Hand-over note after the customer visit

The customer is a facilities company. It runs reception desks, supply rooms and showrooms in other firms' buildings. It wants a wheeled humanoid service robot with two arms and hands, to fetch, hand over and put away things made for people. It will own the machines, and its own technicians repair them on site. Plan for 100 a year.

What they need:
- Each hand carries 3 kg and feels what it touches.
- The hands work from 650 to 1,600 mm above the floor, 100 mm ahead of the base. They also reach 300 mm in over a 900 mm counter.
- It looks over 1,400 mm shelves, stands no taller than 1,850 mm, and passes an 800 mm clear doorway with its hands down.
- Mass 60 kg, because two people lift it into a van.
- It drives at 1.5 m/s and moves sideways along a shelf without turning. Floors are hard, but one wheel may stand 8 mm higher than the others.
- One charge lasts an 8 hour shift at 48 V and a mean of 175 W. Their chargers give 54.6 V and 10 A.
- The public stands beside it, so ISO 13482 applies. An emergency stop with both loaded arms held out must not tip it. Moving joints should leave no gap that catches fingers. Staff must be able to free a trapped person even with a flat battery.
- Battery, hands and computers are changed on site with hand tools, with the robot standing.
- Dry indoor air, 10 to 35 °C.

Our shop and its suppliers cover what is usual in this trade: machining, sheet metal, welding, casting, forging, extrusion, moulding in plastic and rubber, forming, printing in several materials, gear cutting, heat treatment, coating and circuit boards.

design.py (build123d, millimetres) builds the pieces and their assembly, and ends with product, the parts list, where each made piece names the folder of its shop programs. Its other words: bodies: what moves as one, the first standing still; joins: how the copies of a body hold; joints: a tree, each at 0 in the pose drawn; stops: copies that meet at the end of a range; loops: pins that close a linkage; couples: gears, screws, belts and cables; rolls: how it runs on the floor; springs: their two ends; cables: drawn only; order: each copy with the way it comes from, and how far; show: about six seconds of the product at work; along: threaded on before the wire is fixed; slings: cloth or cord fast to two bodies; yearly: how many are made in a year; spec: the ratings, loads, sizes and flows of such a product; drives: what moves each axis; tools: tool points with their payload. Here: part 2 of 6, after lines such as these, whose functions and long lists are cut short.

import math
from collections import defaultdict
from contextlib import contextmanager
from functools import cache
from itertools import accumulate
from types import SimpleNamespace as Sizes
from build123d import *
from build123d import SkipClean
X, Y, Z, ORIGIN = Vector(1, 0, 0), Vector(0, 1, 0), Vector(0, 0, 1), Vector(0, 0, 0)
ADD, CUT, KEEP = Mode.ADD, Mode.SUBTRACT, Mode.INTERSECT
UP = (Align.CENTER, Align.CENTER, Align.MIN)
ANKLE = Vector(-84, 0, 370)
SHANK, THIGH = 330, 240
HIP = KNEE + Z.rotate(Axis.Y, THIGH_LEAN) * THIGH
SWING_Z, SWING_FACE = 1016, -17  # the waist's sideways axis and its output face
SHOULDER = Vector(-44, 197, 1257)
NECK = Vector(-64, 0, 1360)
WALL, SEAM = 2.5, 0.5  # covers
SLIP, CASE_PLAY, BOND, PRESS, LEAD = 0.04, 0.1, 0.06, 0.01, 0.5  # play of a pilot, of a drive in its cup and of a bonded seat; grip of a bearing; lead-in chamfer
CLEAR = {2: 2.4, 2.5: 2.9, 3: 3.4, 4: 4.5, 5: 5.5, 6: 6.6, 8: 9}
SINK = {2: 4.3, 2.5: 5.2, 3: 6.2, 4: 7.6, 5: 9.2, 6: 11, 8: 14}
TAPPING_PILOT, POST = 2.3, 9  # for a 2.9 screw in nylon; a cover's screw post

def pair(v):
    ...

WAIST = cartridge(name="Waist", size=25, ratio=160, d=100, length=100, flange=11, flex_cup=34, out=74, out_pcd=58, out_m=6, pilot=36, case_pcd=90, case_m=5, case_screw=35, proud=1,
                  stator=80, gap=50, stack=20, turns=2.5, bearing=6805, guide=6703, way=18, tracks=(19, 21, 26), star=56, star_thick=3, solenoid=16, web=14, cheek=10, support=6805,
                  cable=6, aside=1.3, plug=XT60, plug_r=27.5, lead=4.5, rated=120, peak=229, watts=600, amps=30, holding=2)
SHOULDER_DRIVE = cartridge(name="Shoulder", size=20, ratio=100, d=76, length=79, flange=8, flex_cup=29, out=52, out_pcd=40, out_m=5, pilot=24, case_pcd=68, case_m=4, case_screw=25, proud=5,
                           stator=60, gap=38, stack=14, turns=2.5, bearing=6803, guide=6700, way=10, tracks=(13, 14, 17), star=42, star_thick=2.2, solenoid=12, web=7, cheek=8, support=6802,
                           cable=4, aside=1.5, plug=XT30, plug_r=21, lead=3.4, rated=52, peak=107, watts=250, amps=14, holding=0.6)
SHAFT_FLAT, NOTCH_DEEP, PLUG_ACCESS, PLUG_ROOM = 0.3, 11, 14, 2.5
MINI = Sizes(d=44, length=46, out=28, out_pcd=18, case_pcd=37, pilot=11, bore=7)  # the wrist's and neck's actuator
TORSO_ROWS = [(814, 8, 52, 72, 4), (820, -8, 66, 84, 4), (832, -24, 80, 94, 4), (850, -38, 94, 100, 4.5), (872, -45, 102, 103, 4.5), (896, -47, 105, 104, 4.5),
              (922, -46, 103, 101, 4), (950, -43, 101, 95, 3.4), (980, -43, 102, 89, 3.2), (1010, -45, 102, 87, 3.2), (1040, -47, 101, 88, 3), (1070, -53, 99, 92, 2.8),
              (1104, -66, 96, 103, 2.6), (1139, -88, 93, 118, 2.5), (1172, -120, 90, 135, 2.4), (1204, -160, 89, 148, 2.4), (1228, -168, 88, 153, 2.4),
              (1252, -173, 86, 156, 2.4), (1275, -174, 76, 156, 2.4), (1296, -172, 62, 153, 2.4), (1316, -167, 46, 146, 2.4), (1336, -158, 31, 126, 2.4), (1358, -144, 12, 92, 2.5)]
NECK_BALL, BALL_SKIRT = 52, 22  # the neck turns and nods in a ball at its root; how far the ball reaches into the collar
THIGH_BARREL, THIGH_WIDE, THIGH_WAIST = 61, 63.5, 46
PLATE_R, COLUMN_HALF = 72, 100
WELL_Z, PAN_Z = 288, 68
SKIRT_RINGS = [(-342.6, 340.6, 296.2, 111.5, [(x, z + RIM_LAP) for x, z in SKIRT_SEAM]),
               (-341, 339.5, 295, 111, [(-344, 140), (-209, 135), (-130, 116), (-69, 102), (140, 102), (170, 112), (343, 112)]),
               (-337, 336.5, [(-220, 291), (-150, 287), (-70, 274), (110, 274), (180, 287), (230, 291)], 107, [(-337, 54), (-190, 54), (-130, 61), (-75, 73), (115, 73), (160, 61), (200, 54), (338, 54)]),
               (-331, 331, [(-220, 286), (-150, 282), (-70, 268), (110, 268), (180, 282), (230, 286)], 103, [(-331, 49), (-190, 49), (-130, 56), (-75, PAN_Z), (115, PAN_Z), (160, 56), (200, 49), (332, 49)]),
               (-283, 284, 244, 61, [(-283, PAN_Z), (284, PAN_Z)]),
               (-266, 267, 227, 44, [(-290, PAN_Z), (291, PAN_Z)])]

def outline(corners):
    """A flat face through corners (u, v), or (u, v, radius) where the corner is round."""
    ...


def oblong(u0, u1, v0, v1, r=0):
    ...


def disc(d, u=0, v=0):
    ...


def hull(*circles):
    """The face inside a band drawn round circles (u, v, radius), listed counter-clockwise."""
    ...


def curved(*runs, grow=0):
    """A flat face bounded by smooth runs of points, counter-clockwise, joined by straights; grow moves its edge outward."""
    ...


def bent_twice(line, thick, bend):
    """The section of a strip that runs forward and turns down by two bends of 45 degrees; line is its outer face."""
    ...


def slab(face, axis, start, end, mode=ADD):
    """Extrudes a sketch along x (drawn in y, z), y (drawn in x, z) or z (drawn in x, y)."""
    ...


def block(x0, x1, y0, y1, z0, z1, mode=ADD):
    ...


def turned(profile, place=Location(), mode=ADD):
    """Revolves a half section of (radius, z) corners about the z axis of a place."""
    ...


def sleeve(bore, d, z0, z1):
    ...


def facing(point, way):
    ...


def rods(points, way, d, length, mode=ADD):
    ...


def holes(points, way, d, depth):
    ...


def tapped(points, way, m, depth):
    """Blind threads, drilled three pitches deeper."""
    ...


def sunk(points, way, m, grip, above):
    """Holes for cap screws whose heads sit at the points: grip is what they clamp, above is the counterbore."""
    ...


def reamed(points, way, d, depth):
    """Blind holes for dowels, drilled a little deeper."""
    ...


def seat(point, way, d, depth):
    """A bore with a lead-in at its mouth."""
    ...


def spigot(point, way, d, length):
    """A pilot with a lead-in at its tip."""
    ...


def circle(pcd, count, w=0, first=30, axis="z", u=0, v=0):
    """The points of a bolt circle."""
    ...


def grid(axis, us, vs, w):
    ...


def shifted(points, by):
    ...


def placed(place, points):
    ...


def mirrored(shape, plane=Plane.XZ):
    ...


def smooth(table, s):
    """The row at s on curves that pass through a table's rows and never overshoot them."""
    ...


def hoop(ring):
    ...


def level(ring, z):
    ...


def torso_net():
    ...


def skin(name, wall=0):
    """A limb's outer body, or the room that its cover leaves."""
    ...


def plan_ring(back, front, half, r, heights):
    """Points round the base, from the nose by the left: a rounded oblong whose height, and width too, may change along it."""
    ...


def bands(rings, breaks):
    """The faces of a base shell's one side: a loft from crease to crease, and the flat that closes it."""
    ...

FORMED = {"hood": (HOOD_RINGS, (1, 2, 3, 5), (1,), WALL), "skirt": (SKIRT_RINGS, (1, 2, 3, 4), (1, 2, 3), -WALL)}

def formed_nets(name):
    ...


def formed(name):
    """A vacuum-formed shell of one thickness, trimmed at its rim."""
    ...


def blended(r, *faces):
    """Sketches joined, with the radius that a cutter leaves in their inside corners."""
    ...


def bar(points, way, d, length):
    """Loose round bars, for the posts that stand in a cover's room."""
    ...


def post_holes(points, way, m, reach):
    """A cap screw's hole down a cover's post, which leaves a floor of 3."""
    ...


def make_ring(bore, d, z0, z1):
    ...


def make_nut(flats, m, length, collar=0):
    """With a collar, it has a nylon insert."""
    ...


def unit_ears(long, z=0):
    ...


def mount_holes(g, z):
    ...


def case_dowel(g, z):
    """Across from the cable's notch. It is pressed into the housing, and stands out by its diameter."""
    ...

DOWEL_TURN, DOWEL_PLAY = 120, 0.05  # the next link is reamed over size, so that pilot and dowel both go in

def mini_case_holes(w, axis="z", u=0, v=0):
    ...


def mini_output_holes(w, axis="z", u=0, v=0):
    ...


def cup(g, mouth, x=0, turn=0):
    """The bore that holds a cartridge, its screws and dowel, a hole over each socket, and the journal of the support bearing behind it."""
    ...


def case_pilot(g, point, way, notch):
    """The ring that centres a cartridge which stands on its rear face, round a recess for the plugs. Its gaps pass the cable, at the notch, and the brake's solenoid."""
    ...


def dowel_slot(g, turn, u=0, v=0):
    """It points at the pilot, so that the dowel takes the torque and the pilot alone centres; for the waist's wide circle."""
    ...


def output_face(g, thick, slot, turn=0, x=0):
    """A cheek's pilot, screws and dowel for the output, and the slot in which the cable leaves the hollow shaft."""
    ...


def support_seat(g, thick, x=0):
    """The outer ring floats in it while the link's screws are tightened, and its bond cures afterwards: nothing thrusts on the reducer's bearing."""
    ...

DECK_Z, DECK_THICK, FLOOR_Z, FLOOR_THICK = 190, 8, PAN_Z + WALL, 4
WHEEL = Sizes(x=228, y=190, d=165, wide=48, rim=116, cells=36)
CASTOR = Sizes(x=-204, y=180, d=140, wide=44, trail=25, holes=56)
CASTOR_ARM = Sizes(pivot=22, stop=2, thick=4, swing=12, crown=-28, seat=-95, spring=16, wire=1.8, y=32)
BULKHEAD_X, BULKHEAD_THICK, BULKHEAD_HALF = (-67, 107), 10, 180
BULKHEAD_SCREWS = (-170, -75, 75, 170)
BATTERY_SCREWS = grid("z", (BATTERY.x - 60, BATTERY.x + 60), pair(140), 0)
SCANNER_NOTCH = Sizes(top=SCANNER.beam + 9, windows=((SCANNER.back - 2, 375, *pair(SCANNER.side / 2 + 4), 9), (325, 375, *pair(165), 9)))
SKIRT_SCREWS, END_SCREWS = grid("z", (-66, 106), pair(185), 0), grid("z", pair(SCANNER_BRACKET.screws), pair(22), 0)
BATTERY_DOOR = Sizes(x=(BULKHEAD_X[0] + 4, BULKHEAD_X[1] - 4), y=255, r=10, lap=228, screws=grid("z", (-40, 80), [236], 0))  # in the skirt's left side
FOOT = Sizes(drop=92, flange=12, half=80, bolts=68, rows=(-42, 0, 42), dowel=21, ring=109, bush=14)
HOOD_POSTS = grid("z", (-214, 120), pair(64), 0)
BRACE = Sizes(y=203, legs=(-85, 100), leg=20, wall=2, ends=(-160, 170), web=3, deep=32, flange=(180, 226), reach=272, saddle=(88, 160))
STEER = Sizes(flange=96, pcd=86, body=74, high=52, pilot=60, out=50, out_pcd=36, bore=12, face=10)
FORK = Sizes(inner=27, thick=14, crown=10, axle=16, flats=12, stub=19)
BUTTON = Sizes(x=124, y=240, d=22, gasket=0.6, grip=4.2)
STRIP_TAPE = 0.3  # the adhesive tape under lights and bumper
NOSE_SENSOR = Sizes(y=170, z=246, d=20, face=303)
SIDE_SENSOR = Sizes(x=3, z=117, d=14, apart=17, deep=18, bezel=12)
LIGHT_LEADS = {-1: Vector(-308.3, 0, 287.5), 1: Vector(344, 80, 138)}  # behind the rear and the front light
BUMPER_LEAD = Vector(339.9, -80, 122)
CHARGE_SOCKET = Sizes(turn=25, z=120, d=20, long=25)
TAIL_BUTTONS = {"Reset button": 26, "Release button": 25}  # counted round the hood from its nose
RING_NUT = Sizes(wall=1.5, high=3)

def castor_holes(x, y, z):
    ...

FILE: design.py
def make_steering_actuator_output():
    with BuildPart() as part:
        turned([(11, -STEER.face), (11, 2.5 - STEER.face), (STEER.bore / 2, 2.5 - STEER.face), (STEER.bore / 2, 8), (STEER.out / 2, 8), (STEER.out / 2, -STEER.face)])
        holes(circle(STEER.out_pcd, 4, -STEER.face, 45), Z, 5, 12)
    return part.part


def make_wheel_fork():
    """From the steering output down the wheel's inner side; the origin is the wheel's centre."""
    top, outer = DECK_Z - STEER.face - WHEEL.d / 2, FORK.inner + FORK.thick
    with BuildPart() as part:
        slab(outline([(-26, -26, 24), (26, -26, 24), (26, outer), (-26, outer)]), "z", top - FORK.crown, top)
        slab(outline([(-26, top - 20), (-20, -20, 18), (20, -20, 18), (26, top - 20), (26, top), (-26, top)]), "y", FORK.inner, outer)
        spigot(Z * top, Z, 22 - SLIP, 2)
        sunk(circle(STEER.out_pcd, 4, top - 5, 45), Z, 5, 5, 5)
        slab(hull((0, -(FORK.axle - FORK.flats) / 2, FORK.flats / 2 + 0.1), (0, (FORK.axle - FORK.flats) / 2, FORK.flats / 2 + 0.1)), "y", FORK.inner, outer, CUT)
        slab(hull((0, 26, 9), (0, 60, 9)), "y", FORK.inner, outer, CUT)  # the motor's cable passes here
        slab(hull((0, 0, 4.2), (0, outer + 5, 4.2)), "z", top - 18, top + 2, CUT)  # the motor cable's way to the hollow shaft
    return part.part


def make_hub_motor_stator():
    with BuildPart() as part:
        rods([Y * -16], Y, 84, 39)
        rods([Y * 23], Y, 26, FORK.inner - 23)
        slab(hull((0, -(FORK.axle - FORK.flats) / 2, FORK.flats / 2), (0, (FORK.axle - FORK.flats) / 2, FORK.flats / 2)), "y", FORK.inner, FORK.inner + FORK.thick - 1)
        rods([Y * FORK.inner], Y, 12, FORK.thick + FORK.stub)
    return part.part


def make_hub_motor_rotor():
    with BuildPart() as part:
        turned([(0, -25), (34, -25), (34, -22), (37, -22), (37, -24), (WHEEL.rim / 2, -24), (WHEEL.rim / 2, 22), (42.3, 22), (42.3, -16.5), (0, -16.5)], Rot(-90, 0, 0))
        rods(circle(100, 6, -24, 30, "y"), -Y, 5, 1)
    return part.part


def make_tyre():
    """Solid rubber with a ring of cells for springing."""
    half, r = WHEEL.wide / 2, WHEEL.d / 2
    with BuildPart() as part:
        turned([(WHEEL.rim / 2 + 0.02, -half), (r - 5, -half), (r, 7 - half), (r, half - 7), (r - 5, half), (WHEEL.rim / 2 + 0.02, half)], Rot(-90, 0, 0))
        holes(circle(WHEEL.d - 26, WHEEL.cells, -half, 0, "y"), Y, 7, WHEEL.wide)
    return part.part


def make_castor_plate():
    with BuildPart() as part:
        slab(oblong(*pair(38), *pair(38), 8), "z", -8, 0)
        rods([Z * -8], -Z, 20, 20)
        rods([Z * -28], -Z, 30, 3)
        holes(castor_holes(0, 0, 0), -Z, 6, 8)
    return part.part


def castor_springs(z):
    return grid("z", [-CASTOR.trail], pair(CASTOR_ARM.y), z)


def make_castor_fork():
    """Its legs carry the swing arm's pivot and the slots that stop it; the springs are guided by pegs."""
    a, axle, inner = CASTOR_ARM, CASTOR.d / 2 - DECK_Z + DECK_THICK, CASTOR.wide / 2 + 1.2 + CASTOR_ARM.thick
    with BuildPart() as part:
        turned(sleeve(20.2, 62, a.crown + 0.2, -8.2))
        slab(oblong(-CASTOR.trail - 10, 28, *pair(a.y + 10), 8) - disc(40), "z", a.crown + 0.2, a.crown + 4)
        for y0, y1 in ((-inner - a.thick, -inner), (inner, inner + a.thick)):
            slab(hull((a.stop, axle, 10), (a.pivot, axle, 9), (22, a.crown, 3), (-4, a.crown, 3)), "y", y0, y1)
        holes([(a.pivot, -50, axle)], Y, 8.1, 100)
        slab(hull((a.stop, axle, 3.05), (a.pivot + (a.stop - a.pivot) * math.cos(math.radians(a.swing)), axle + (a.pivot - a.stop) * math.sin(math.radians(a.swing)), 3.05)), "y", -50, 50, CUT)
        rods(castor_springs(a.crown + 0.2), -Z, a.spring - 2 * a.wire - 3, 22)
    return part.part


def make_castor_arm():
    a, axle, half = CASTOR_ARM, CASTOR.d / 2 - DECK_Z + DECK_THICK, CASTOR.wide / 2 + 1
    with BuildPart() as part:
        rods([(-CASTOR.trail, -half, axle)], Y, 12, 2 * half)
        for side in pair(1):
            slab(hull((-CASTOR.trail, axle, 14), (a.pivot, axle, 8)), "y", side * half, side * (half + a.thick))
            block(-CASTOR.trail - 8, -CASTOR.trail + 8, *sorted((side * half, side * (a.y + 8))), a.seat - 6, a.seat)
            for x, d in ((a.pivot, 8), (a.stop, 6)):
                rods([(x, side * half, axle)], Y * side, d, 2 * a.thick + 1)
        rods(castor_springs(a.seat), Z, a.spring - 2 * a.wire - 3, 22)
    return part.part


def make_castor_spring():
    """Wire 1.8, 18 coils, 122 long when free: 2 N/mm."""
    a = CASTOR_ARM
    return make_ring(a.spring - 2 * a.wire, a.spring, 0, a.crown + 0.2 - a.seat)


def make_castor_wheel():
    half, r = CASTOR.wide / 2, CASTOR.d / 2
    with BuildPart() as part:
        turned([(6.1, -half), (16, -half), (18, 8 - half), (r - 19, 8 - half), (r - 17, -half), (r - 4, -half), (r, 5 - half), (r, half - 5), (r - 4, half), (r - 17, half), (r - 19, half - 8),
                (18, half - 8), (16, half), (6.1, half)], Rot(-90, 0, 0))
    return part.part


# With the two well plates off, the hood slides up the shank and lays the deck open
WELL = (ANKLE.X - FOOT.half - 4, ANKLE.X + FOOT.half + 4, *pair(COLUMN_HALF + 2.5), 6)
WELL_PLATE = Sizes(thick=2, half=90, joint=ANKLE.X - 30, gap=1.5, beyond=10)
WHEEL_WELLS = [(x0, x1, *sorted((s * y0, s * y1)), r) for s in pair(1) for x0, x1, y0, y1, r in ((-318, -102, 80, 277, 96), (138, 318, 101, 277, 86))]


def make_hood():
    with BuildPart() as part:
        add(formed("hood"))
        slab(oblong(*WELL), "z", WELL_Z - 10, WELL_Z + 10, CUT)
        holes(shifted(HOOD_POSTS, Z * (WELL_Z + 5)), -Z, CLEAR[4] + 1, 15)
        for side in pair(1):
            holes(placed(button_place(side), [Z * 5]), -Axis(button_place(side)).direction, BUTTON.d + 0.4, 15)
        holes(grid("x", pair(NOSE_SENSOR.y), [NOSE_SENSOR.z], 340), -X, NOSE_SENSOR.d + 0.4, 90)
        for place in map(tail_place, TAIL_BUTTONS.values()):
            holes(placed(place, [Z * 5]), -Axis(place).direction, BUTTON.d + 0.4, 15)
        for way, p in LIGHT_LEADS.items():
            holes([p + X * way * 2], X * -way, 3.4, 10)
    return part.part


@cache
def hood_room():
    """The room under the hood."""
    _, inner, breaks = formed_nets("hood")
    foot = level(inner[0], 100)
    return Solid(Shell([*bands([foot, *inner], [0, *(k + 1 for k in breaks)]), Face(hoop(foot))])).fix()


@cache
def make_right_hood_brace():
    """A web with a flange under the ridge, on two hollow legs; a saddle with two ribs lies round the button."""
    b, y, room, button = BRACE, -BRACE.y, hood_room(), button_place(-1)
    lowered = lambda by, inward=0: room.moved(Pos(0, inward, -by))
    with BuildPart() as part, SkipClean():
        slab(outline([(b.ends[0], -b.flange[0]), (b.ends[0], -b.flange[1]), (b.saddle[0], -b.flange[1]), (b.saddle[0], -b.reach, 8), (b.saddle[1], -b.reach, 8), (b.saddle[1], -b.flange[1]),
                      (b.ends[1], -b.flange[1]), (b.ends[1], -b.flange[0])]), "z", DECK_Z, 420)
        add(lowered(WALL, WALL), mode=CUT)
        with BuildPart(), SkipClean():
            block(b.ends[0] + 1, b.ends[1] - 1, y - b.web / 2, y + b.web / 2, DECK_Z, 420)
            for x in (b.legs[1], b.saddle[1] - 10):
                block(x - b.web / 2, x + b.web / 2, 2 - b.reach, y, DECK_Z, 420)
            add(lowered(b.deep), mode=CUT)
        rods(grid("z", b.legs, [y], DECK_Z), Z, b.leg, 230)
        holes(grid("z", b.legs, [y], DECK_Z), Z, b.leg - 2 * b.wall, 100)
        add(room, mode=KEEP)
        holes(placed(button, [Z * 5]), -Axis(button).direction, BUTTON.d + 11, 20)
    return part.part


def make_left_hood_brace():
    return mirrored(make_right_hood_brace())


def make_well_plate(way):
    """It lies on the floor of the hood's well, under that end's two screws; its legs reach into the opening on each side of the column's foot."""
    p, end, posts = WELL_PLATE, WELL[way > 0] - way * 0.8, HOOD_POSTS[2:] if way > 0 else HOOD_POSTS[:2]
    joint, notch, tip, inner, outer = p.joint + way * SEAM / 2, ANKLE.X + way * (FOOT.half + p.gap), posts[0].X + way * p.beyond, WAIST.half - 1 + p.gap, WELL[3] - 0.8
    half = [(notch, inner, 1), (joint, inner), (joint, outer), (end, outer, WELL[4]), (end, p.half, 1), (tip, p.half, 16)]
    with BuildPart() as part:
        slab(outline(half + [(c[0], -c[1], *c[2:]) for c in half[::-1]]), "z", 0, p.thick)
        holes(posts, Z, CLEAR[4], p.thick)
    return part.part


def make_front_well_plate():
    return make_well_plate(1)


def make_rear_well_plate():
    return make_well_plate(-1)


def door_outline(inset=0):
    d = BATTERY_DOOR
    return d.x[0] + inset, d.x[1] - inset, d.y + inset, d.y + 70, d.r - inset


def side_sensor_place(side):
    """Where the twin sensor's bezel lies on the skirt's upright band."""
    high, low = (Vector(0, side * row[2], smooth(row[4], SIDE_SENSOR.x)[0]) for row in SKIRT_RINGS[:2])
    point, normal = high + (low - high) * (high.Z - SIDE_SENSOR.z) / (high.Z - low.Z), (low - high).cross(X * -side).normalized()
    return Plane(point + X * SIDE_SENSOR.x + normal * 0.1, x_dir=X, z_dir=normal).location


def side_sensor_eyes(z):
    return grid("z", pair(SIDE_SENSOR.apart / 2), [0], z)


def side_sensor_holes(side):
    place = side_sensor_place(side)
    holes(placed(place, side_sensor_eyes(2)), -Axis(place).direction, SIDE_SENSOR.d + 0.4, 10)


def scanner_windows():
    return [(*sorted((way * x0, way * x1)), *rest) for way in pair(1) for x0, x1, *rest in SCANNER_NOTCH.windows]


def make_skirt():
    with BuildPart() as part:
        add(formed("skirt"))
        for well in WHEEL_WELLS:
            slab(oblong(*well), "z", 0, 90, CUT)
        holes(shifted(SKIRT_SCREWS + END_SCREWS, Z * (PAN_Z - 5)), Z, CLEAR[4] + 1, 15)
        holes(shifted(BATTERY_DOOR.screws, Z * (PAN_Z - 5)), Z, CLEAR[3], 15)
        holes(shifted(grid("z", BULKHEAD_X, BULKHEAD_SCREWS, 0) + BATTERY_SCREWS, Z * (PAN_Z - 5)), Z, 13, 15)
        side_sensor_holes(-1)
        holes([BUMPER_LEAD + X * 2], -X, 3.4, 10)
        holes([LIGHT_LEADS[1] + Z * 1.5], -X, 8, 12)  # a notch in the rim, for the front light's lead
        holes(placed(socket_place(), [Z * 5]), -Axis(socket_place()).direction, CHARGE_SOCKET.d + 0.4, 15)
        for window in scanner_windows():
            slab(oblong(*window), "z", 0, SCANNER_NOTCH.top, CUT)
        slab(oblong(*door_outline()), "z", 0, 170, CUT)
    return part.part


def make_battery_door():
    """It fills the notch through which the pack slides out; its tongue lies on the skirt's floor."""
    d, top = BATTERY_DOOR, FLOOR_Z + 3
    with BuildPart() as part:
        add(formed("skirt"))
        slab(oblong(*door_outline(SEAM)), "z", 0, 170, KEEP)
        slab(outline([(d.lap, FLOOR_Z), (d.lap + 15, FLOOR_Z), (d.lap + 16, FLOOR_Z + 0.5), (d.y + 2, FLOOR_Z + 0.5), (d.y + 2, FLOOR_Z - 1), (d.y + 9, FLOOR_Z - 1), (d.y + 9, top), (d.lap, top)]),
             "x", d.x[0] + d.r, d.x[1] - d.r)
        rods(shifted(d.screws, Z * FLOOR_Z), Z, POST, 10)
        holes(shifted(d.screws, Z * FLOOR_Z), Z, TAPPING_PILOT, 10)
        side_sensor_holes(1)
    return part.part


def on_wall(name, band, turn, rise):
    """A point on a base shell and its normal: between two rings, at a count of their points round from the nose, and a share of the way across."""
    rings = [plan_ring(*row) for row in FORMED[name][0][band:band + 2]]
    curves = [hoop(ring).edge().geom_adaptor() for ring in rings]
    (a, b), (c, d) = ([Vector(curve.Value(t % len(rings[0]))) for curve in curves] for t in (turn, turn + 0.01))
    point = a + (b - a) * rise
    return point, (c + (d - c) * rise - point).cross((b - a) * math.copysign(1, b.Z - a.Z)).normalized()


def make_strip(name, band, first, last, rises, thick):
    """A bought strip that is stuck round one end of a base shell."""
    sections, count = [], round((last - first) * 4)
    for k in range(count + 1):
        (a, n), (b, m) = (on_wall(name, band, first + (last - first) * k / count, rise) for rise in rises)
        n = (n + m).normalized()
        sections.append(Wire.make_polygon([a + n * STRIP_TAPE, a + (b - a) * 0.15 + n * thick, b + (a - b) * 0.15 + n * thick, b + n * STRIP_TAPE]))
    with BuildPart() as part:
        add(Solid.make_loft(sections, ruled=True))
    return part.part


def make_button():
    """A flush push button in an oval bezel, on the ridge's slope."""
    with BuildPart() as part:
        slab(hull((-18, 0, 16), (6, 0, 16)), "z", 0, 1.2)
        holes([Z * 1.2], -Z, BUTTON.d - 2, 0.8)
        rods([ORIGIN], -Z, BUTTON.d, 30)
    return part.part


@cache
def button_place(side):
    """Where the button's bezel lies on the hood."""
    hits = formed("hood").find_intersection_points(Axis((BUTTON.x, side * BUTTON.y, 500), -Z))
    point, normal = max(hits, key=lambda hit: hit[0].Z)
    normal = normal if normal.Z > 0 else -normal
    return Plane(point + normal * BUTTON.gasket, x_dir=Y.cross(normal), z_dir=normal).location


def make_reset_button():
    with BuildPart() as part:
        rods([ORIGIN], Z, BUTTON.d + 3, 1.2)
        holes([Z * 1.2], -Z, BUTTON.d - 4, 0.8)
        rods([ORIGIN], -Z, BUTTON.d, 30)
    return part.part


def tail_place(turn):
    """Where a button's bezel lies on the hood's tail."""
    return facing(*on_wall("hood", 0, turn, 0.78))


def make_nose_sensor():
    with BuildPart() as part:
        rods([ORIGIN], -Z, NOSE_SENSOR.d, 30)
        holes([ORIGIN], -Z, NOSE_SENSOR.d - 4, 1)
    return part.part


def make_charge_socket():
    with BuildPart() as part:
        rods([ORIGIN], Z, CHARGE_SOCKET.d + 5, 1.5)
        rods([ORIGIN], -Z, CHARGE_SOCKET.d, CHARGE_SOCKET.long)
        holes([Z * 1.5], -Z, CHARGE_SOCKET.d - 6, 1)
    return part.part


def socket_place():
    """Where the socket's flange lies on the skirt's tail."""
    high, low = (row[4][0][1] for row in SKIRT_RINGS[1:3])
    point, normal = on_wall("skirt", 1, CHARGE_SOCKET.turn, (high - CHARGE_SOCKET.z) / (high - low))
    return facing(point, normal)


def make_ring_nut(d):
    return make_nut(d + 2 * RING_NUT.wall, d, RING_NUT.high)


def make_side_sensor():
    """Two transducers in an oval bezel."""
    s = SIDE_SENSOR
    with BuildPart() as part:
        slab(hull(*((x, 0, s.bezel) for x in pair(s.apart / 2))), "z", 0, 1.5)
        chamfer(part.faces().sort_by(Axis.Z)[-1].edges(), 1)
        rods(side_sensor_eyes(0), -Z, s.d, s.deep)
        for eye in side_sensor_eyes(0):
            turned(sleeve(s.d - 2, s.d + 1, 0.7, 1.5), Pos(eye), CUT)
    return part.part


# ================================================================ column: each piece has a joint's middle as its origin, the axis as z, and its link along x
PLATE = Sizes(inner=65, floor=69, rim=92, wall=5, hubs={1: 78, -1: 56})
# The bearing plate is free to turn at both its ends, so a wide flanged tube ties it to the drive plate and keeps the shank from twisting
SPACER = Sizes(x=112, y=21, flange=88, thick=10, d=66, bore=62, root=1.5, pcd=76, play=0.2)
WEB_SCREWS = grid("z", (76, 219), [60], PLATE.inner)
LID_SCREWS = (40, SHANK / 2, SHANK - 40)
LID_SCREW_Z = 87.5
CABLE_CLIPS, CLIP_RISE = (75, SHANK - 75), 7
THIGH_BEAM = Sizes(half=46, flange=5, mouth=20, back=-41, web=(-13, -7))
THIGH_POSTS = (85, THIGH - 85)
BARREL_SCREWS = Sizes(z=50, turns=(45, 75, 105))
HIP_PLATE = Sizes(inner=65, outer=75, r=42, back=28, front=-42, top=148)
SWING_RISE = SWING_Z - HIP.Z
SWING_WEB, SWING_MOUTH, SWING_LUG = 8, -32, -80  # along the swing's axis, from its output face
SWING_SCREWS = [(x, SWING_RISE + rise) for x in (24, 52) for rise in pair(16)]
SWING_PINS = [(38, SWING_RISE + rise) for rise in pair(15)]  # they take the hip's torque
FLANK_SCREWS = (62, 86)


def foot_bolts():
    return grid("x", pair(FOOT.bolts), FOOT.rows, FOOT.drop - FOOT.flange)


def foot_cable_hole():
    return Vector(FOOT.drop, 0, WAIST.half + WAIST.plug_z + 1)


def make_column_foot():
    g, top = WAIST, FOOT.drop - FOOT.flange
    with BuildPart() as part:
        slab(blended(11, disc(FOOT.ring), oblong(0, top + 1, *pair(38)), oblong(top, FOOT.drop, *pair(FOOT.half))), "z", *pair(g.half - 1))
        cup(g, g.half - 1)
        slab(oblong(57, 79, *pair(28), 9), "z", *pair(g.half), CUT)
        holes(foot_bolts(), X, CLEAR[8], FOOT.flange)
        holes([(FOOT.drop, FOOT.bolts, -FOOT.dowel)], -X, 8, FOOT.flange)
        slab(hull(*((y - FOOT.bolts, -FOOT.dowel, 4 + SLIP / 2) for y in pair(1.5))), "x", top, FOOT.drop, CUT)  # the second dowel's slot takes up the risers' spacing
        holes([foot_cable_hole()], -X, FOOT.bush, FOOT.drop - g.stator / 2 + 6)
    return part.part


def shank_outline(inset=0):
    return hull((0, 0, PLATE_R - inset), (SHANK, 0, PLATE_R - inset))


def spacer_screws(z):
    return circle(SPACER.pcd, 6, z, 0, "z", SPACER.x, SPACER.y)


def shank_tray(side):
    """A side plate's tray, toward +z or -z."""
    slab(shank_outline(), "z", side * PLATE.inner, side * PLATE.rim)
    slab(shank_outline(PLATE.wall), "z", side * PLATE.floor, side * PLATE.rim, CUT)
    rods(grid("z", (0, SHANK), [0], side * WAIST.half), Z * side, PLATE.hubs[side], PLATE.inner - WAIST.half)
    holes(spacer_screws(side * PLATE.inner), Z * side, CLEAR[6], 5)
    for way in pair(1):
        heads = grid("y", LID_SCREWS, [side * LID_SCREW_Z], way * (PLATE_R - 2.6))
        sunk(heads, Y * -way, 3, 3, 3)


def make_shank_drive_plate():
    with BuildPart() as part:
        shank_tray(1)
        output_face(WAIST, PLATE.floor - WAIST.half, 22)
        output_face(WAIST, PLATE.floor - WAIST.half, 22, 180, SHANK)
        spigot((SPACER.x, SPACER.y, PLATE.inner), -Z, SPACER.bore - SPACER.play, 2)
        holes(WEB_SCREWS, Z, CLEAR[3], PLATE.floor - PLATE.inner)
    return part.part


def make_shank_bearing_plate():
    with BuildPart() as part:
        shank_tray(-1)
        for x in (0, SHANK):
            support_seat(WAIST, PLATE.floor - WAIST.half, x)
    return part.part

def make_shank_lid():
    lip = PLATE_R - PLATE.wall - 0.1
    r = lip - WALL
    side = [(-r, r, r), *(c for x in LID_SCREWS for c in ((x - 6, r, 5.2), (x - 6, r - 10, 4), (x + 6, r - 10, 4), (x + 6, r, 5.2))), (SHANK + r, r, r)]
    with BuildPart() as part:
        slab(shank_outline(0.8), "z", PLATE.rim, COLUMN_HALF)
        fillet(part.faces().sort_by(Axis.Z)[-1].edges(), 6)
        slab(shank_outline(PLATE_R - lip), "z", LID_SCREW_Z - 4, PLATE.rim)
        slab(outline([(c[0], -c[1], c[2]) for c in side] + side[::-1]), "z", LID_SCREW_Z - 4, COLUMN_HALF - WALL, CUT)
        for way in pair(1):
            holes(grid("y", LID_SCREWS, [LID_SCREW_Z], way * lip), Y * -way, TAPPING_PILOT, 9)
    return part.part


def spacer_profile():
    s, end = SPACER, PLATE.inner
    bore, rim, back = s.bore / 2, s.flange / 2, end - s.thick
    half = [(s.d / 2, back, s.root), (rim, back), (rim, end - LEAD), (rim - LEAD, end), (bore + LEAD, end), (bore, end - LEAD)]
    return half + [(c[0], -c[1], *c[2:]) for c in half[::-1]]


def make_shank_spacer():
    with BuildPart() as part:
        turned(spacer_profile())
        for side in pair(1):
            holes(circle(SPACER.pcd, 6, side * PLATE.inner, 0), Z * -side, 6, SPACER.thick)
    return part.part


def make_shank_web():
    """The black cover between the side plates, hollowed in front for the folded thigh."""
    section = lambda w: outline([(64 + w, 69 - w, 8 - w), (64 + w, -54 + 1.6 * w, 8 - w), (165, -10 + w, 160), (252 - w, 24 + w, 8 - w), (252 - w, 69 - w, 8 - w)])
    boss = (POST - 1) / 2
    with BuildPart() as part:
        slab(section(0) - section(2), "z", 0.6 - PLATE.inner, PLATE.inner)
        for z0, z1 in ((0.6 - PLATE.inner, 6 - PLATE.inner), (PLATE.inner - 6, PLATE.inner)):
            slab(section(1) & oblong(0, SPACER.x + 20, *pair(PLATE_R)), "z", z0, z1)  # a collar round each of the spacer's flanges
        for p in WEB_SCREWS:
            slab(outline([(p.X - boss, 68), (p.X - boss, p.Y - boss, boss), (p.X + boss, p.Y - boss, boss), (p.X + boss, 68)]), "z", p.Z - 12, p.Z)
        holes(WEB_SCREWS, -Z, TAPPING_PILOT, 12)
        holes([(SPACER.x, SPACER.y, -PLATE.inner)], Z, SPACER.flange + 0.8, 2 * PLATE.inner)
    return part.part


def thigh_posts(way):
    return grid("z", THIGH_POSTS, [way * THIGH_BEAM.half], 0)


def barrel_posts(side):
    """The three screws in the front of the hip's barrel: each a point on the thigh's ring, and the way outward."""
    ways = [X.rotate(Axis.Z, side * turn) for turn in BARREL_SCREWS.turns]
    return [(Vector(THIGH, 0, side * BARREL_SCREWS.z) + way * FOOT.ring / 2, way) for way in ways]


def make_thigh():
    g, b = WAIST, THIGH_BEAM
    with BuildPart() as part:
        slab(blended(14, disc(FOOT.ring), disc(FOOT.ring, THIGH), oblong(0, THIGH, *pair(b.half))), "z", b.back, b.mouth)
        rods(grid("z", (0, THIGH), [0], b.back), -Z, FOOT.ring, b.back + g.half - 1)
        cup(g, b.mouth)
        cup(g, b.mouth, THIGH, 180)
        for z0, z1 in ((b.back, b.web[0]), (b.web[1], b.mouth)):
            slab(oblong(62, THIGH - 62, *pair(b.half - b.flange), 11), "z", z0, z1, CUT)
        slab(oblong(82, THIGH - 82, *pair(24), 20), "z", *b.web, CUT)
        slab(hull(*((x, 0, PLUG_ACCESS / 2) for x in (g.sockets[0], THIGH - g.sockets[0]))), "z", -g.half, g.half + g.plug_z + 5, CUT)
        for way in pair(1):
            holes(thigh_posts(way), Y * -way, 4, b.flange)
        for point, way in barrel_posts(-1):
            tapped([point], -way, 3, 6)
    return part.part


def thigh_body(wall):
    r = THIGH_BARREL - wall
    with BuildPart() as part:
        slab(hull((0, 0, r), (THIGH, 0, r)), "z", *pair(THIGH_WIDE + bool(wall)))
        with BuildPart(mode=Mode.PRIVATE) as hollow:
            slab(oblong(0, THIGH, *pair(70)), "z", THIGH_WAIST - wall, 70)
            for x in (0, THIGH):
                turned([(0, 30), (100, 30), (100, THIGH_WAIST - wall - 1), (r + 1, THIGH_WAIST + 4 - wall, 12), (r + 0.5, 71), (0, 71)], Pos(x, 0), CUT)
        add([hollow.part, mirrored(hollow.part, Plane.XY)], mode=CUT)
    return part.part


@cache
def make_rear_thigh_cover():
    """Half of the thigh's cover: it swells from a slim waist to a barrel at each joint, and draws off between the side plates."""
    outer, room = thigh_body(0), thigh_body(WALL)
    with BuildPart() as part:
        add(outer)
        add(room, mode=CUT)
        block(-70, THIGH + 70, -70, SEAM / 2, -70, 70, CUT)
        rods(thigh_posts(1), Y, POST + 3, THIGH_BARREL - 1 - THIGH_BEAM.half)
        post_holes(thigh_posts(1), Y, 4, 20)
    return part.part


def make_front_thigh_cover():
    with BuildPart() as part:
        add(make_rear_thigh_cover())
        for point, way in barrel_posts(1):
            rods([point], way, POST, THIGH_BARREL - 1 - FOOT.ring / 2)
            post_holes([point], way, 3, 10)
    return part.part


def hip_plate_holes(places, z):
    return [Vector(rise, HIP.X - x, z) for x, rise in places]


def lug_holes(places, side):
    return [Vector(side * HIP_PLATE.inner, rise - SWING_RISE, SWING_FACE - x) for x, rise in places]


def hip_plate(side):
    p = HIP_PLATE
    slab(outline([(-p.r, p.front, p.r), (p.top, p.front, 6), (p.top, p.back, 6), (50, p.back, 12), (17, p.r, 30), (-p.r, p.r, p.r)]), "z", side * p.inner, side * p.outer)
    rods([Z * side * WAIST.half], Z * side, 2 * p.r - 4, p.inner - WAIST.half)
    sunk(hip_plate_holes(SWING_SCREWS, side * (p.outer - 6)), Z * -side, 6, 4, 6)
    tapped(grid("y", FLANK_SCREWS, [side * (p.inner + p.outer) / 2], p.back), -Y, 3, 8)


def make_hip_drive_plate():
    with BuildPart() as part:
        hip_plate(1)
        output_face(WAIST, HIP_PLATE.outer - WAIST.half, 60, -60)
        holes(hip_plate_holes(SWING_PINS, HIP_PLATE.inner), Z, 8, HIP_PLATE.outer - HIP_PLATE.inner)
    return part.part


def make_hip_bearing_plate():
    with BuildPart() as part:
        hip_plate(-1)
        support_seat(WAIST, HIP_PLATE.outer - WAIST.half)
        slab(oblong(46, 94, -30, 14, 11), "z", -HIP_PLATE.outer, -HIP_PLATE.inner, CUT)
    return part.part


BELLY_CAMERA = Sizes(wide=80, deep=17, top=-60, low=-85, screws=12, ears=-32)


def make_swing_cup():
    """The hip's cross bracket, in the swing cartridge's own axes: x to the robot's right, y up."""
    g, floor = WAIST, -WAIST.length
    with BuildPart() as part:
        slab(blended(11, disc(FOOT.ring), oblong(*pair(HIP_PLATE.inner), *pair(24))), "z", SWING_LUG, SWING_MOUTH)
        rods([Z * SWING_LUG], -Z, FOOT.ring - 1, SWING_LUG - floor + SWING_WEB)
        seat(Z * SWING_MOUTH, -Z, g.d, SWING_MOUTH - floor)
        sunk(mount_holes(g, floor - 3), Z, g.case_m, 3, g.case_m)
        holes(case_dowel(g, floor), -Z, g.case_m, SWING_WEB)
        holes([Z * floor], -Z, g.stator - 4, PLUG_ROOM)
        holes([Z * floor], -Z, 24, SWING_WEB)
        holes(grid("z", g.sockets, [0], floor), -Z, PLUG_ACCESS, SWING_WEB)
        slab(oblong(44, 70, -14, 8, 5), "z", floor - SWING_WEB, floor + NOTCH_DEEP, CUT)
        for side in pair(1):
            tapped(lug_holes(SWING_SCREWS, side), X * -side, 6, 10)
        reamed(lug_holes(SWING_PINS, 1), -X, 8 + DOWEL_PLAY, 10.5)
        holes(grid("z", pair(BELLY_CAMERA.screws), [BELLY_CAMERA.ears], floor), -Z, 3, SWING_WEB)
    return part.part


def make_belly_camera():
    """It hangs from the swing cup's front by a strap; the origin is on that face, at the swing's axis."""
    c = BELLY_CAMERA
    with BuildPart() as part:
        block(*pair(c.screws + 4), c.top - 6, c.ears + 4, 0, 1.5)
        block(*pair(c.screws + 4), c.top - 6, c.top, -1, 0)
        slab(outline([(c.top, -1), (c.low, -1), (c.low, -10), (c.low + 9, -c.deep), (c.top, -c.deep)]), "x", *pair(c.wide / 2))
        holes(grid("z", pair(c.screws), [c.ears], 0), Z, CLEAR[3], 2)
        holes(grid("z", (-28, -6, 10, 28), [c.low + 9], -1), -Z, 10, 0.8)
    return part.part


# ================================================================ chest, in the product's own axes
SPINE = Sizes(back=SWING_FACE - 20, hub=40, neck=25, wide=68, waist=55.5, step=1210)
NECK_DECK = Sizes(z=1297, thick=6, back=-96, hole=30)
SIDE_PLATE = Sizes(inner=56, back=-96, front=0, foot=1172)
SHOULDER_NECK = 51  # from the first shoulder drive's face to the second one's axis
SIDE_PLATE.outer = SHOULDER.Y - SHOULDER_NECK - SHOULDER_DRIVE.length
SIDE_PLATE.middle = (SIDE_PLATE.inner + SIDE_PLATE.outer) / 2
SIDE_PLATE_SCREWS = (1181, 1200)
SIDE_PLATE_DOWEL = sum(SIDE_PLATE_SCREWS) / 2
LINER_POSTS = [Vector(SHOULDER.X + x, 0, SHOULDER.Z + z) for x, z in ((-44, 26), (-44, -30), (36, -32))]
BACK_PLATE = Sizes(x=SPINE.back - 63, thick=3, half=52, low=1196, high=1294, spacer=60)
SPINE_HOLE, BACK_PLATE_HOLE = Vector(SWING_FACE, -14, 1185), Y * (BACK_PLATE.low + 8)  # for cables
SIDE_PLATE_HOLE = Vector(SHOULDER.X, 0, SHOULDER.Z - SHOULDER_DRIVE.plug_r)
BACK_SPACERS = [(y, z) for y in pair(42) for z in (1204, 1286)]
BACK_POSTS = [(y, z) for y in pair(42) for z in (1222, 1268)]
COMPUTER = Sizes(z=1252, back_z=1250, gpu=(74, 70, 46, 9), x86=(62, 64, 40, 8))
HUB_BOARD = Sizes(z=1239, long=76, wide=60, lift=6)
HUB_BOARD_HOLES = grid("z", pair(HUB_BOARD.long / 2 - 4), pair(HUB_BOARD.wide / 2 - 4), 0)
HUB_PLUGS = {"column": (9, 2), "right arm": (-28, -4), "left arm": (28, -4), "neck": (-20, -24), "graphics": (-5, -24), "motion": (5, -24), "buses": (20, -25), "fan": (33, -16),
             "neck stop": (-29, -15), "column stop": (21, -13.5)}
SPEAKER = Sizes(z=1130, size=(48, 30, 16, 0))
FAN = Sizes(x=-157, z=1252, side=60, thick=10, pitch=50, bore=57, vents=9, vent=3.6)  # it blows the computers' heat out through the back
STAY = Sizes(y=16, z=1082, long=100, grip=6)  # it ties the chest panel's lower half to the spine
INSERT = Sizes(hole=4, long=4)  # M3, set in hot
PANEL_TABS, PANEL_BOSSES = [(-26, y) for y in pair(44)], [(y, z) for y in pair(36) for z in (1210, 1258)]
BRACKET = Sizes(back=-33, root=8, knee=32, face=66, low=1202, half=51, fork=36, thick=3, bend=4)
DRAFT, RIB_SEAM = math.tan(math.radians(0.75)), -28  # of moulded posts; where the back cover ends under the arm
COLLAR_POSTS = [(x, y) for x in (-74, -40) for y in pair(60)]
ANTENNA = Sizes(y=75, long=40, wide=10, thick=0.8, plug=15, high=2.5)  # stuck under the nylon collar, clear of the frame's metal
SOCKET = Sizes(d=136, floor=130)
SHOULDER_SEAM = [[(-119, 1362), (-135, 1335), (-146, 1295), (-147, 1255), (-135, 1210), (-105, 1175), (-65, 1152), (-25, 1142), (11, 1141), (38, 1160), (56, 1200), (61, 1245), (42, 1295), (15, 1336), (-2, 1362)]]
FLANK_SEAM = [(-80, 1), (-55, 58), (-36, 80), (20, 136), (50, 158), (70, 178), (90, 100), (97, 60), (99, 1)]  # x, and radius from the swing's axis
# The flanks are soft boots from the chest's covers down over the hips, so that no seam opens when the chest swings. They stretch by a third at 30 degrees, which takes 10 N m at 30 Shore A.
# The hard shells under them stay 25 or more from every piece of the chest, all through the swing
HIP_SHELL = Sizes(top=990, front=68, chin=918, wall=2)
BOOT_RIM = Sizes(wide=5, deep=7)  # the thick edge by which a boot is taped to the chest's covers, and peels off them for service
HIP_SLOT = [(-70, 800), (-70, 979), (-10, 979), (40, 949), (130, 949), (130, 800)]
PANEL_ARCH = Sizes(half=58, top=957, r=30)


def gpu_place():
    """On the spine's front, with its sockets downward."""
    return Plane((SWING_FACE, 0, COMPUTER.z), x_dir=-Y, z_dir=X).location


def speaker_place():
    return Plane((SWING_FACE, 0, SPEAKER.z), x_dir=Z, z_dir=X).location


def make_spine():
    g, s, top = WAIST, SPINE, NECK_DECK.z
    with BuildPart() as part:
        half = [(s.neck, SWING_Z), (s.neck, 1140, 20), (s.wide, SIDE_PLATE.foot - 4, 6), (s.wide, s.step), (s.waist, s.step, 5.5), (s.waist, top)]
        slab(blended(12, disc(2 * s.hub, 0, SWING_Z), outline(half + [(-c[0], *c[1:]) for c in half[::-1]])), "x", s.back, SWING_FACE)
        slab(oblong(*pair(33), 1165, top - 16, 9), "x", s.back, SWING_FACE - 6, CUT)
        slab(oblong(*pair(s.waist - 7), 1216, 1274, 9), "x", s.back, SWING_FACE - 6, CUT)
        slab(hull((0, SWING_Z + 20, 6.5), (0, 1175, 6.5)), "x", s.back, SWING_FACE - 9, CUT)
        spigot((SWING_FACE, 0, SWING_Z), X, g.pilot - SLIP, 2)
        sunk(circle(g.out_pcd, 6, SWING_FACE - 4, 0, "x", 0, SWING_Z), X, g.out_m, 4, 16)
        slab(dowel_slot(g, 90 - DOWEL_TURN, 0, SWING_Z), "x", s.back, SWING_FACE, CUT)
        holes([(s.back, 0, SWING_Z)], X, g.way, 22)
        slab(hull((0, SWING_Z, 4.2), (0, SWING_Z + 28, 4.2)), "x", s.back, SWING_FACE + 2, CUT)
        sunk(grid("x", pair(SIDE_PLATE.middle), SIDE_PLATE_SCREWS, s.back + 14), -X, 5, 14, 6)
        holes(grid("x", pair(SIDE_PLATE.middle), [SIDE_PLATE_DOWEL], s.back), X, 4, 20)
        tapped([(s.back, y, z) for y, z in BACK_SPACERS], X, 4, 10)
        tapped(grid("z", [SWING_FACE - 10], pair(22), top), -Z, 4, 10)
        holes(placed(gpu_place(), unit_ears(COMPUTER.gpu[0])) + placed(speaker_place(), unit_ears(SPEAKER.size[0])), -X, 3, 20)
        sunk([(SWING_FACE - STAY.grip, STAY.y, STAY.z)], X, 3, STAY.grip, 20)
        holes([SPINE_HOLE], -X, 12, 6)
    return part.part


def make_right_shoulder_plate():
    g, p, y = SHOULDER_DRIVE, SIDE_PLATE, -SIDE_PLATE.outer
    with BuildPart() as part:
        slab(outline([(p.back, NECK_DECK.z), (p.back, 1210, 20), (-66, p.foot, 8), (SPINE.back, p.foot), (SPINE.back, SPINE.step + 7, 6), (p.front, SPINE.step + 7, 6), (p.front, NECK_DECK.z)]), "y", y, -p.inner)
        case_pilot(g, (SHOULDER.X, y, SHOULDER.Z), -Y, -Z)
        sunk(circle(g.case_pcd, 6, y + 3, 0, "y", SHOULDER.X, SHOULDER.Z), -Y, g.case_m, 3, 8)
        holes(circle(g.case_pcd, 1, y, 90, "y", SHOULDER.X, SHOULDER.Z), Y, g.case_m, 11)
        holes([SIDE_PLATE_HOLE - Y * p.inner], -Y, 12, 13)
        holes(shifted(LINER_POSTS, Y * y), Y, CLEAR[3], 11)
        tapped(grid("x", [-p.middle], SIDE_PLATE_SCREWS, SPINE.back), -X, 5, 12.5)
        holes([(SPINE.back, -p.middle, SIDE_PLATE_DOWEL)], -X, 4, 12)
        tapped(grid("z", (p.back + 8, p.front - 8), [-p.middle], NECK_DECK.z), -Z, 4, 8)
    return part.part


def make_left_shoulder_plate():
    return mirrored(make_right_shoulder_plate())


def deck_screws(z):
    return grid("z", (SIDE_PLATE.back + 8, SIDE_PLATE.front - 8), pair(SIDE_PLATE.middle), z) + grid("z", [SWING_FACE - 10], pair(22), z)


def make_neck_deck():
    d, top = NECK_DECK, NECK_DECK.z + NECK_DECK.thick
    with BuildPart() as part:
        slab(oblong(d.back, SIDE_PLATE.front, *pair(SIDE_PLATE.outer), 5), "z", d.z, top)
        holes([(NECK.X, 0, top)], -Z, d.hole, d.thick)
        for side in pair(1):
            slab(oblong(-84, -36, *sorted((side * 30, side * 50)), 9), "z", d.z, top, CUT)
        sunk(mini_case_holes(d.z + 3, "z", NECK.X), -Z, 3, 3, 3)
        holes(deck_screws(top), -Z, CLEAR[4], d.thick)
        holes([(x, y, top) for x, y in PANEL_TABS + COLLAR_POSTS], -Z, 3, d.thick)
    return part.part


def make_back_plate():
    """Flat, with the robot's y along x and its height along y."""
    p = BACK_PLATE
    with BuildPart() as part:
        slab(oblong(*pair(p.half), p.low, p.high, 6), "z", 0, p.thick)
        holes([(y, z, 0) for y, z in BACK_SPACERS], Z, CLEAR[4], p.thick)
        holes([BACK_PLATE_HOLE], Z, 9, p.thick)
        holes([(y, z, 0) for y, z in BACK_POSTS] + shifted(unit_ears(COMPUTER.x86[0]), Y * COMPUTER.back_z) + shifted(HUB_BOARD_HOLES, Y * HUB_BOARD.z), Z, 3, p.thick)
    return part.part


@cache
def torso_shell():
    with BuildPart() as part:
        add(skin("torso"))
        add(skin("torso", WALL), mode=CUT)
    return part.part


def pelvis_zone(grow):
    """What swings with the hips: all inside a surface of revolution about the swing's axis, and all below."""
    axis = facing((0, 0, SWING_Z), X)
    with BuildPart() as zone:
        turned([(0, -80), *((r + grow, x + grow * (1 if x > 70 else -0.6 if x < 70 else 0.5)) for x, r in FLANK_SEAM[1:-1]), (0, 99 + grow)], axis)
        with BuildPart():
            block(-80, 130, -130, 130, 800, SWING_Z)
            holes([(80, 0, SWING_Z)], X, 2 * (104 - grow), 60)
    return zone.part


def from_skin(points, way, d, reach):
    """Posts from the frame out to a cover, ending inside its wall."""
    return [post & skin("torso", WALL / 2) for post in bar(points, way, d, reach)]


def flank_posts():
    """Where a hip shell is screwed to its plate."""
    return [Vector(HIP.X - HIP_PLATE.back, -(HIP_PLATE.inner + HIP_PLATE.outer) / 2, HIP.Z + rise) for rise in FLANK_SCREWS]


@cache
def make_right_flank():
    with BuildPart() as rim, SkipClean():
        add(skin("torso", WALL / 2))
        block(-34, 62, -140, -40, SWING_Z + 30, 1220, KEEP)
        add([skin("torso", BOOT_RIM.deep), pelvis_zone(1 - BOOT_RIM.wide)], mode=CUT)
    with BuildPart() as part, SkipClean():
        add(torso_shell())
        block(-100, 130, -140, 0, 800, 1220, KEEP)
        add(rim.part)
        add(pelvis_zone(1), mode=KEEP)
        slab(outline(HIP_SLOT), "y", *pair(THIGH_WIDE + 1.2), CUT)
    return part.part


@cache
def make_right_hip_shell():
    h = HIP_SHELL
    with BuildPart() as part, SkipClean():
        add(skin("torso", WALL))
        slab(outline([(-70, 800), (130, 800), (130, h.chin), (h.front, h.chin, 10), (h.front, h.top, 12), (-70, h.top)]), "y", -130, -THIGH_WIDE - 1.2, KEEP)
        add(skin("torso", WALL + h.wall).cut(*bar(flank_posts(), -X, POST, 60)), mode=CUT)
        post_holes(flank_posts(), -X, 3, 60)
    return part.part


def make_left_hip_shell():
    return mirrored(make_right_hip_shell())


def make_left_flank():
    return mirrored(make_right_flank())


def panel_zone(grow):
    return outline([(-10, 1400), (-10, 1250), (56 - grow, 1200), (70 - grow, 1166), (70 - grow, 900), (160, 900), (160, 1400)])


def cones(points, way, d, length):
    """Loose bars with a mould's draft, d across at the points."""
    return [Solid.make_cone(d / 2, d / 2 + length * DRAFT, length, Plane(Vector(p), z_dir=way)) for p in points]


def panel_bosses(x=BRACKET.face):
    return [Vector(x, y, z) for y, z in PANEL_BOSSES]


def stay_boss():
    return Vector(SWING_FACE + STAY.long, STAY.y, STAY.z)


def make_chest_panel():
    with BuildPart() as part, SkipClean():
        add(torso_shell())
        slab(panel_zone(-SEAM / 2), "y", -170, 170, KEEP)
        slab(curved(*SHOULDER_SEAM, grow=SEAM / 2), "y", -170, 170, CUT)
        add(pelvis_zone(1), mode=CUT)
        slab(outline([(40, 800), (40, 951), (130, 949), (130, 800)]), "y", -170, 170, CUT)
        slab(oblong(*pair(PANEL_ARCH.half), 900, PANEL_ARCH.top, PANEL_ARCH.r), "x", 70, 130, CUT)
        add([boss & skin("torso", WALL / 2) for boss in cones(panel_bosses(), X, 5.8, 40) + cones([stay_boss()], X, 7.6, 40)])
        for boss in panel_bosses():
            holes([boss], X, TAPPING_PILOT, 22 if boss.Z < 1250 else 16)
        turned([(0, 0), (INSERT.hole / 2, 0), (INSERT.hole / 2, INSERT.long), (INSERT.hole / 2 - 0.2, 17), (0, 17)], facing(stay_boss(), X), CUT)
    return part.part


def bracket_line():
    """The corners of the bracket's outer face, from the neck deck forward and down."""
    b, top = BRACKET, NECK_DECK.z + NECK_DECK.thick + BRACKET.thick
    return [(b.back, top), (b.knee, top), (b.face, top - b.face + b.knee), (b.face, b.low)]


def make_panel_bracket():
    b, t, (start, *_) = BRACKET, BRACKET.thick, bracket_line()
    with BuildPart() as part:
        slab(bent_twice(bracket_line(), t, b.bend), "y", *pair(b.half))
        slab(oblong(b.back - 10, b.root, *pair(b.fork), 6), "z", start[1] - t, start[1], CUT)
        holes([(x, y, start[1]) for x, y in PANEL_TABS], -Z, CLEAR[3], t)
        holes(panel_bosses(), -X, CLEAR[3], t)
    return part.part


def back_posts():
    return [Vector(BACK_PLATE.x, y, z) for y, z in BACK_POSTS]


def back_zone():
    return outline([(-220, 1000), (RIB_SEAM, 1000), (RIB_SEAM, 1170), (-100, 1230), (-100, 1400), (-220, 1400)])


def back_wells():
    """The room for the back cover's screws and their driver."""
    return cones(shifted(back_posts(), X * -2.5), -X, SINK[3], 90)


def fan_screws(x):
    return grid("x", pair(FAN.pitch / 2), [FAN.z + z for z in pair(FAN.pitch / 2)], x)


def fan_duct():
    """A drafted collar from the fan's face to the vents, so that the air doesn't turn back."""
    r, long = FAN.bore / 2, 20
    with BuildPart() as duct:
        turned([(r, 0), (r + 1.2, 0), (r + 1.2 + long * DRAFT, long), (r - long * DRAFT, long)], facing((FAN.x, 0, FAN.z), -X))
    return duct.part


def make_fan():
    with BuildPart() as part:
        slab(oblong(*pair(FAN.side / 2), *pair(FAN.side / 2), 4) - disc(FAN.bore), "z", 0, FAN.thick)
        holes(grid("z", pair(FAN.pitch / 2), pair(FAN.pitch / 2), 0), Z, CLEAR[3], FAN.thick)
        rods([ORIGIN], Z, 24, FAN.thick - 1)
        with PolarLocations(FAN.bore / 4 + 1, 4, 45):
            Box(FAN.bore / 2, 3, 2, align=UP)
    return part.part


def make_back_cover():
    with BuildPart() as part, SkipClean():
        add(torso_shell())
        slab(back_zone(), "y", -170, 170, KEEP)
        slab(curved(*SHOULDER_SEAM, grow=SEAM / 2), "y", -170, 170, CUT)
        add(pelvis_zone(1), mode=CUT)
        add([post & skin("torso", WALL / 2) for post in cones(back_posts(), -X, POST + 0.6, 90)])
        add(back_wells(), mode=CUT)
        holes(back_posts(), -X, CLEAR[3], 3)
        add(fan_duct() & skin("torso", WALL / 2))
        add([boss & skin("torso", WALL / 2) for boss in cones(fan_screws(FAN.x), -X, 5.8, 20)])
        holes(fan_screws(FAN.x), -X, TAPPING_PILOT, 7)
        with BuildSketch(Plane.YZ.offset(FAN.x)):
            for rise in ((k - FAN.vents // 2) * (FAN.bore - 3) / FAN.vents for k in range(FAN.vents)):
                with Locations((0, FAN.z + rise)):
                    SlotOverall(2 * math.sqrt((FAN.bore / 2 - 2) ** 2 - rise ** 2), FAN.vent)
        extrude(amount=-30, mode=CUT)
    return part.part


@cache
def make_right_rib_cover():
    """The black band under the arm, between back cover and chest panel; it is bonded to the shoulder cover's edge."""
    with BuildPart() as part, SkipClean():
        add(torso_shell())
        block(RIB_SEAM + SEAM, 80, -170, -60, 1060, 1200, KEEP)
        slab(panel_zone(SEAM / 2), "y", -170, 170, CUT)
        slab(curved(*SHOULDER_SEAM, grow=0.2 - SEAM / 2), "y", -170, 170, CUT)
        add(pelvis_zone(1), mode=CUT)
    return part.part


def make_left_rib_cover():
    return mirrored(make_right_rib_cover())


@cache
def make_right_shoulder_cover():
    axis = Vector(SHOULDER.X, -SOCKET.floor, SHOULDER.Z)
    with BuildPart() as part, SkipClean():
        add(torso_shell())
        slab(curved(*SHOULDER_SEAM, grow=-SEAM / 2), "y", -170, 0, KEEP)
        add(from_skin([axis], -Y, SOCKET.d + 4, 40))
        holes([axis], -Y, SOCKET.d, 40)
    return part.part


def make_left_shoulder_cover():
    return mirrored(make_right_shoulder_cover())


def make_right_socket_liner():
    """The black floor of the arm's socket; it is bonded into the shoulder cover, and carries it."""
    axis, posts = Vector(SHOULDER.X, -SOCKET.floor, SHOULDER.Z), shifted(LINER_POSTS, Y * -SIDE_PLATE.outer)
    with BuildPart() as part:
        turned([(40, 0), (SOCKET.d / 2 - 0.1, 0), (SOCKET.d / 2 - 0.1, 7), (SOCKET.d / 2 - 2, 7), (SOCKET.d / 2 - 2, WALL), (40, WALL)], facing(axis, -Y))
        rods(posts, -Y, POST, SOCKET.floor - SIDE_PLATE.outer)
        holes(posts, -Y, TAPPING_PILOT, 12)
    return part.part


def make_left_socket_liner():
    return mirrored(make_right_socket_liner())


def collar_posts():
    return [Vector(x, y, NECK_DECK.z + NECK_DECK.thick) for x, y in COLLAR_POSTS]


def make_collar():
    z = TORSO_ROWS[-1][0] + SEAM / 2
    with BuildPart() as part:
        extrude(Face(hoop(level(torso_net()[-1], z))), amount=WALL, dir=Z)
        turned([(0, 0), (NECK_BALL + 14, 0), (NECK_BALL + 14, WALL), (NECK_BALL + 2, WALL + 2), (0, WALL + 2)], Pos(NECK.X, 0, z))
        rods(collar_posts(), Z, POST, z - collar_posts()[0].Z)
        holes([(NECK.X, 0, z)], Z, 2 * NECK_BALL + 1.6, 10)
        post_holes(collar_posts(), Z, 3, 70)
        holes([(x, y, z) for x, y in PANEL_TABS], Z, 7, 10)  # the chest panel's screws come out with the head in place
    return part.part


def antenna_place():
    return Plane((NECK.X, ANTENNA.y, TORSO_ROWS[-1][0] + SEAM / 2), x_dir=X, z_dir=-Z).location


def make_antenna():
    """A printed strip with its coax socket, stuck on at z = 0."""
    a = ANTENNA
    with BuildPart() as part:
        slab(oblong(*pair(a.long / 2), *pair(a.wide / 2), 1), "z", 0, a.thick)
        rods([X * a.plug], Z, 3, a.high)
    return part.part


# ================================================================ neck and head
TURN_FACE = NECK_DECK.z + 1
NOD_BACK, MAST_THICK, MAST_TOP, SHELF, CARRIER_THICK = 22, 8, 1484, 3, 3
POST_FOOT, SHELF_SLEEVE = (TURN_FACE + 6, TURN_FACE + 15), 8
NOD_FACE = NOD_BACK - MINI.length
MAST_SCREWS = grid("z", [NECK.X], pair(15), 0)
HEAD_SEAM = [(-165, 1573), (-120, 1569), (-82, 1563), (-30, 1546), (5, 1521), (26, 1487), (35, 1450), (36, 1425)]
HEAD_LIGHT = [(-165, 1582), (-120, 1578), (-82, 1572), (-30, 1556), (-6, 1544)]
LIDAR = Sizes(x=37, d=52, dome=48, low=1420, body=1448)
CAMERA_X, DEPTH_CAMERA, FISHEYE = 56, Sizes(z=1595, wide=84, high=20, deep=22), Sizes(z=1566, body=24, lens=15, long=38)
VISOR_POSTS = [Vector(x, y, 1540) for x, y in ((-112, -24), (-112, 24))]
VISOR_PEG = Sizes(x=(8, 14), y=55, z=1502, d=5)  # the visor's front is located in a lug of each half
NECK_JOINS = grid("y", (-95, -33), [1410], 0)  # screws across the seam, with their heads on the left
HEAD_UNITS = {"Head inertial unit": (-32, (20, 18, 10, 0, True)), "Microphone": (-4, (20, 16, 8, 0, True)), "Head lamp": (13, (20, 10, 8, 0, True))}
CARRIER_Z = MAST_TOP + SHELF


def make_neck_post():
    outer = NOD_BACK + MAST_THICK
    with BuildPart() as part:
        rods([(NECK.X, 0, TURN_FACE)], Z, MINI.out - 1, POST_FOOT[0] - TURN_FACE)
        slab(outline([(NECK.X - 14, -14, 14), (NECK.X + 14, -14, 14), (NECK.X + 14, outer), (NECK.X - 14, outer)]), "z", *POST_FOOT)
        slab(blended(6, disc(MINI.d + 2, NECK.X, NECK.Z), oblong(NECK.X - 14, NECK.X + 14, POST_FOOT[1], NECK.Z)), "y", NOD_BACK, outer)
        spigot((NECK.X, 0, TURN_FACE), -Z, MINI.pilot - SLIP, 1.5)
        sunk(mini_output_holes(TURN_FACE + 5, "z", NECK.X), -Z, 3, 5, 10)
        holes([(NECK.X, 0, TURN_FACE - 2)], Z, MINI.bore, 17)
        sunk(mini_case_holes(NOD_BACK + 5, "y", NECK.X, NECK.Z), -Y, 3, 5, 3)
    return part.part


def make_neck_mast():
    outer = NOD_FACE - MAST_THICK
    with BuildPart() as part:
        slab(outline([(NECK.X - 14, NECK.Z - 14, 14), (NECK.X + 14, NECK.Z - 14, 14), (NECK.X + 14, MAST_TOP), (NECK.X - 14, MAST_TOP)]), "y", outer, NOD_FACE)
        block(NECK.X - 14, NECK.X + 14, outer, 21, MAST_TOP - 9, MAST_TOP)
        spigot((NECK.X, NOD_FACE, NECK.Z), Y, MINI.pilot - SLIP, 1.5)
        sunk(mini_output_holes(NOD_FACE - 5, "y", NECK.X, NECK.Z), Y, 3, 5, 3)
        holes(shifted(MAST_SCREWS, Z * MAST_TOP), -Z, 4, 9)
    return part.part


def head_unit_place(name):
    return Pos(HEAD_UNITS[name][0], 0, CARRIER_Z + CARRIER_THICK) * Rot(0, 0, 90)


def lidar_screws(z):
    return grid("z", [LIDAR.x - 8], pair(14), z)


def camera_screws(x):
    return grid("x", pair(14), [DEPTH_CAMERA.z], x) + grid("x", pair(8), [FISHEYE.z], x)


CARRIER = Sizes(back=-80, half=24, top=1604, bend=4)


def make_sensor_carrier():
    c, t, z = CARRIER, CARRIER_THICK, CARRIER_Z
    with BuildPart() as part:
        slab(outline([(c.back, z), (CAMERA_X, z, c.bend + t), (CAMERA_X, c.top), (CAMERA_X - t, c.top), (CAMERA_X - t, z + t, c.bend), (c.back, z + t)]), "y", *pair(c.half))
        holes(shifted(MAST_SCREWS, Z * z), Z, CLEAR[4], t)
        holes(lidar_screws(z), Z, CLEAR[3], t)
        holes(camera_screws(CAMERA_X), -X, CLEAR[3], t)
        holes([p for name, (_, size) in HEAD_UNITS.items() for p in placed(head_unit_place(name), unit_ears(size[0]))], -Z, 3, t)
    return part.part


def make_lidar():
    r, top = LIDAR.dome / 2, CARRIER_Z - LIDAR.low
    with BuildPart() as part:
        turned([(0, 0), (r, 0, r - 1), (r, LIDAR.body - LIDAR.low), (LIDAR.d / 2, LIDAR.body - LIDAR.low), (LIDAR.d / 2, top), (0, top)])
        holes(shifted(lidar_screws(top), -X * LIDAR.x), -Z, 3, 8)
    return part.part


def make_depth_camera():
    c = DEPTH_CAMERA
    with BuildPart() as part:
        slab(hull(((c.high - c.wide) / 2, 0, c.high / 2), ((c.wide - c.high) / 2, 0, c.high / 2)), "x", 0, c.deep)
        holes(grid("x", (-28, -6, 10, 28), [0], c.deep), -X, 10, 0.8)
        holes(grid("x", pair(14), [0], 0), X, 3, 8)
    return part.part


def make_fisheye_camera():
    with BuildPart() as part:
        slab(oblong(*pair(FISHEYE.body / 2), *pair(FISHEYE.body / 2), 3), "x", 0, 14)
        turned([(0, 14), (FISHEYE.lens / 2, 14), (FISHEYE.lens / 2, FISHEYE.long, 5), (0, FISHEYE.long)], facing(ORIGIN, X))
        holes(grid("x", pair(8), [0], 0), X, 3, 8)
    return part.part


@cache
def head_shell():
    with BuildPart() as part:
        add(skin("head"))
        add(skin("head", WALL), mode=CUT)
    return part.part


def visor_zone(grow):
    return curved(HEAD_SEAM, [(120, 1425)], [(120, 1650)], [(-165, 1650)], grow=grow)

def light_zone(grow):
    return curved([*HEAD_SEAM[:4], (0, 1526)], HEAD_LIGHT[::-1], grow=grow)
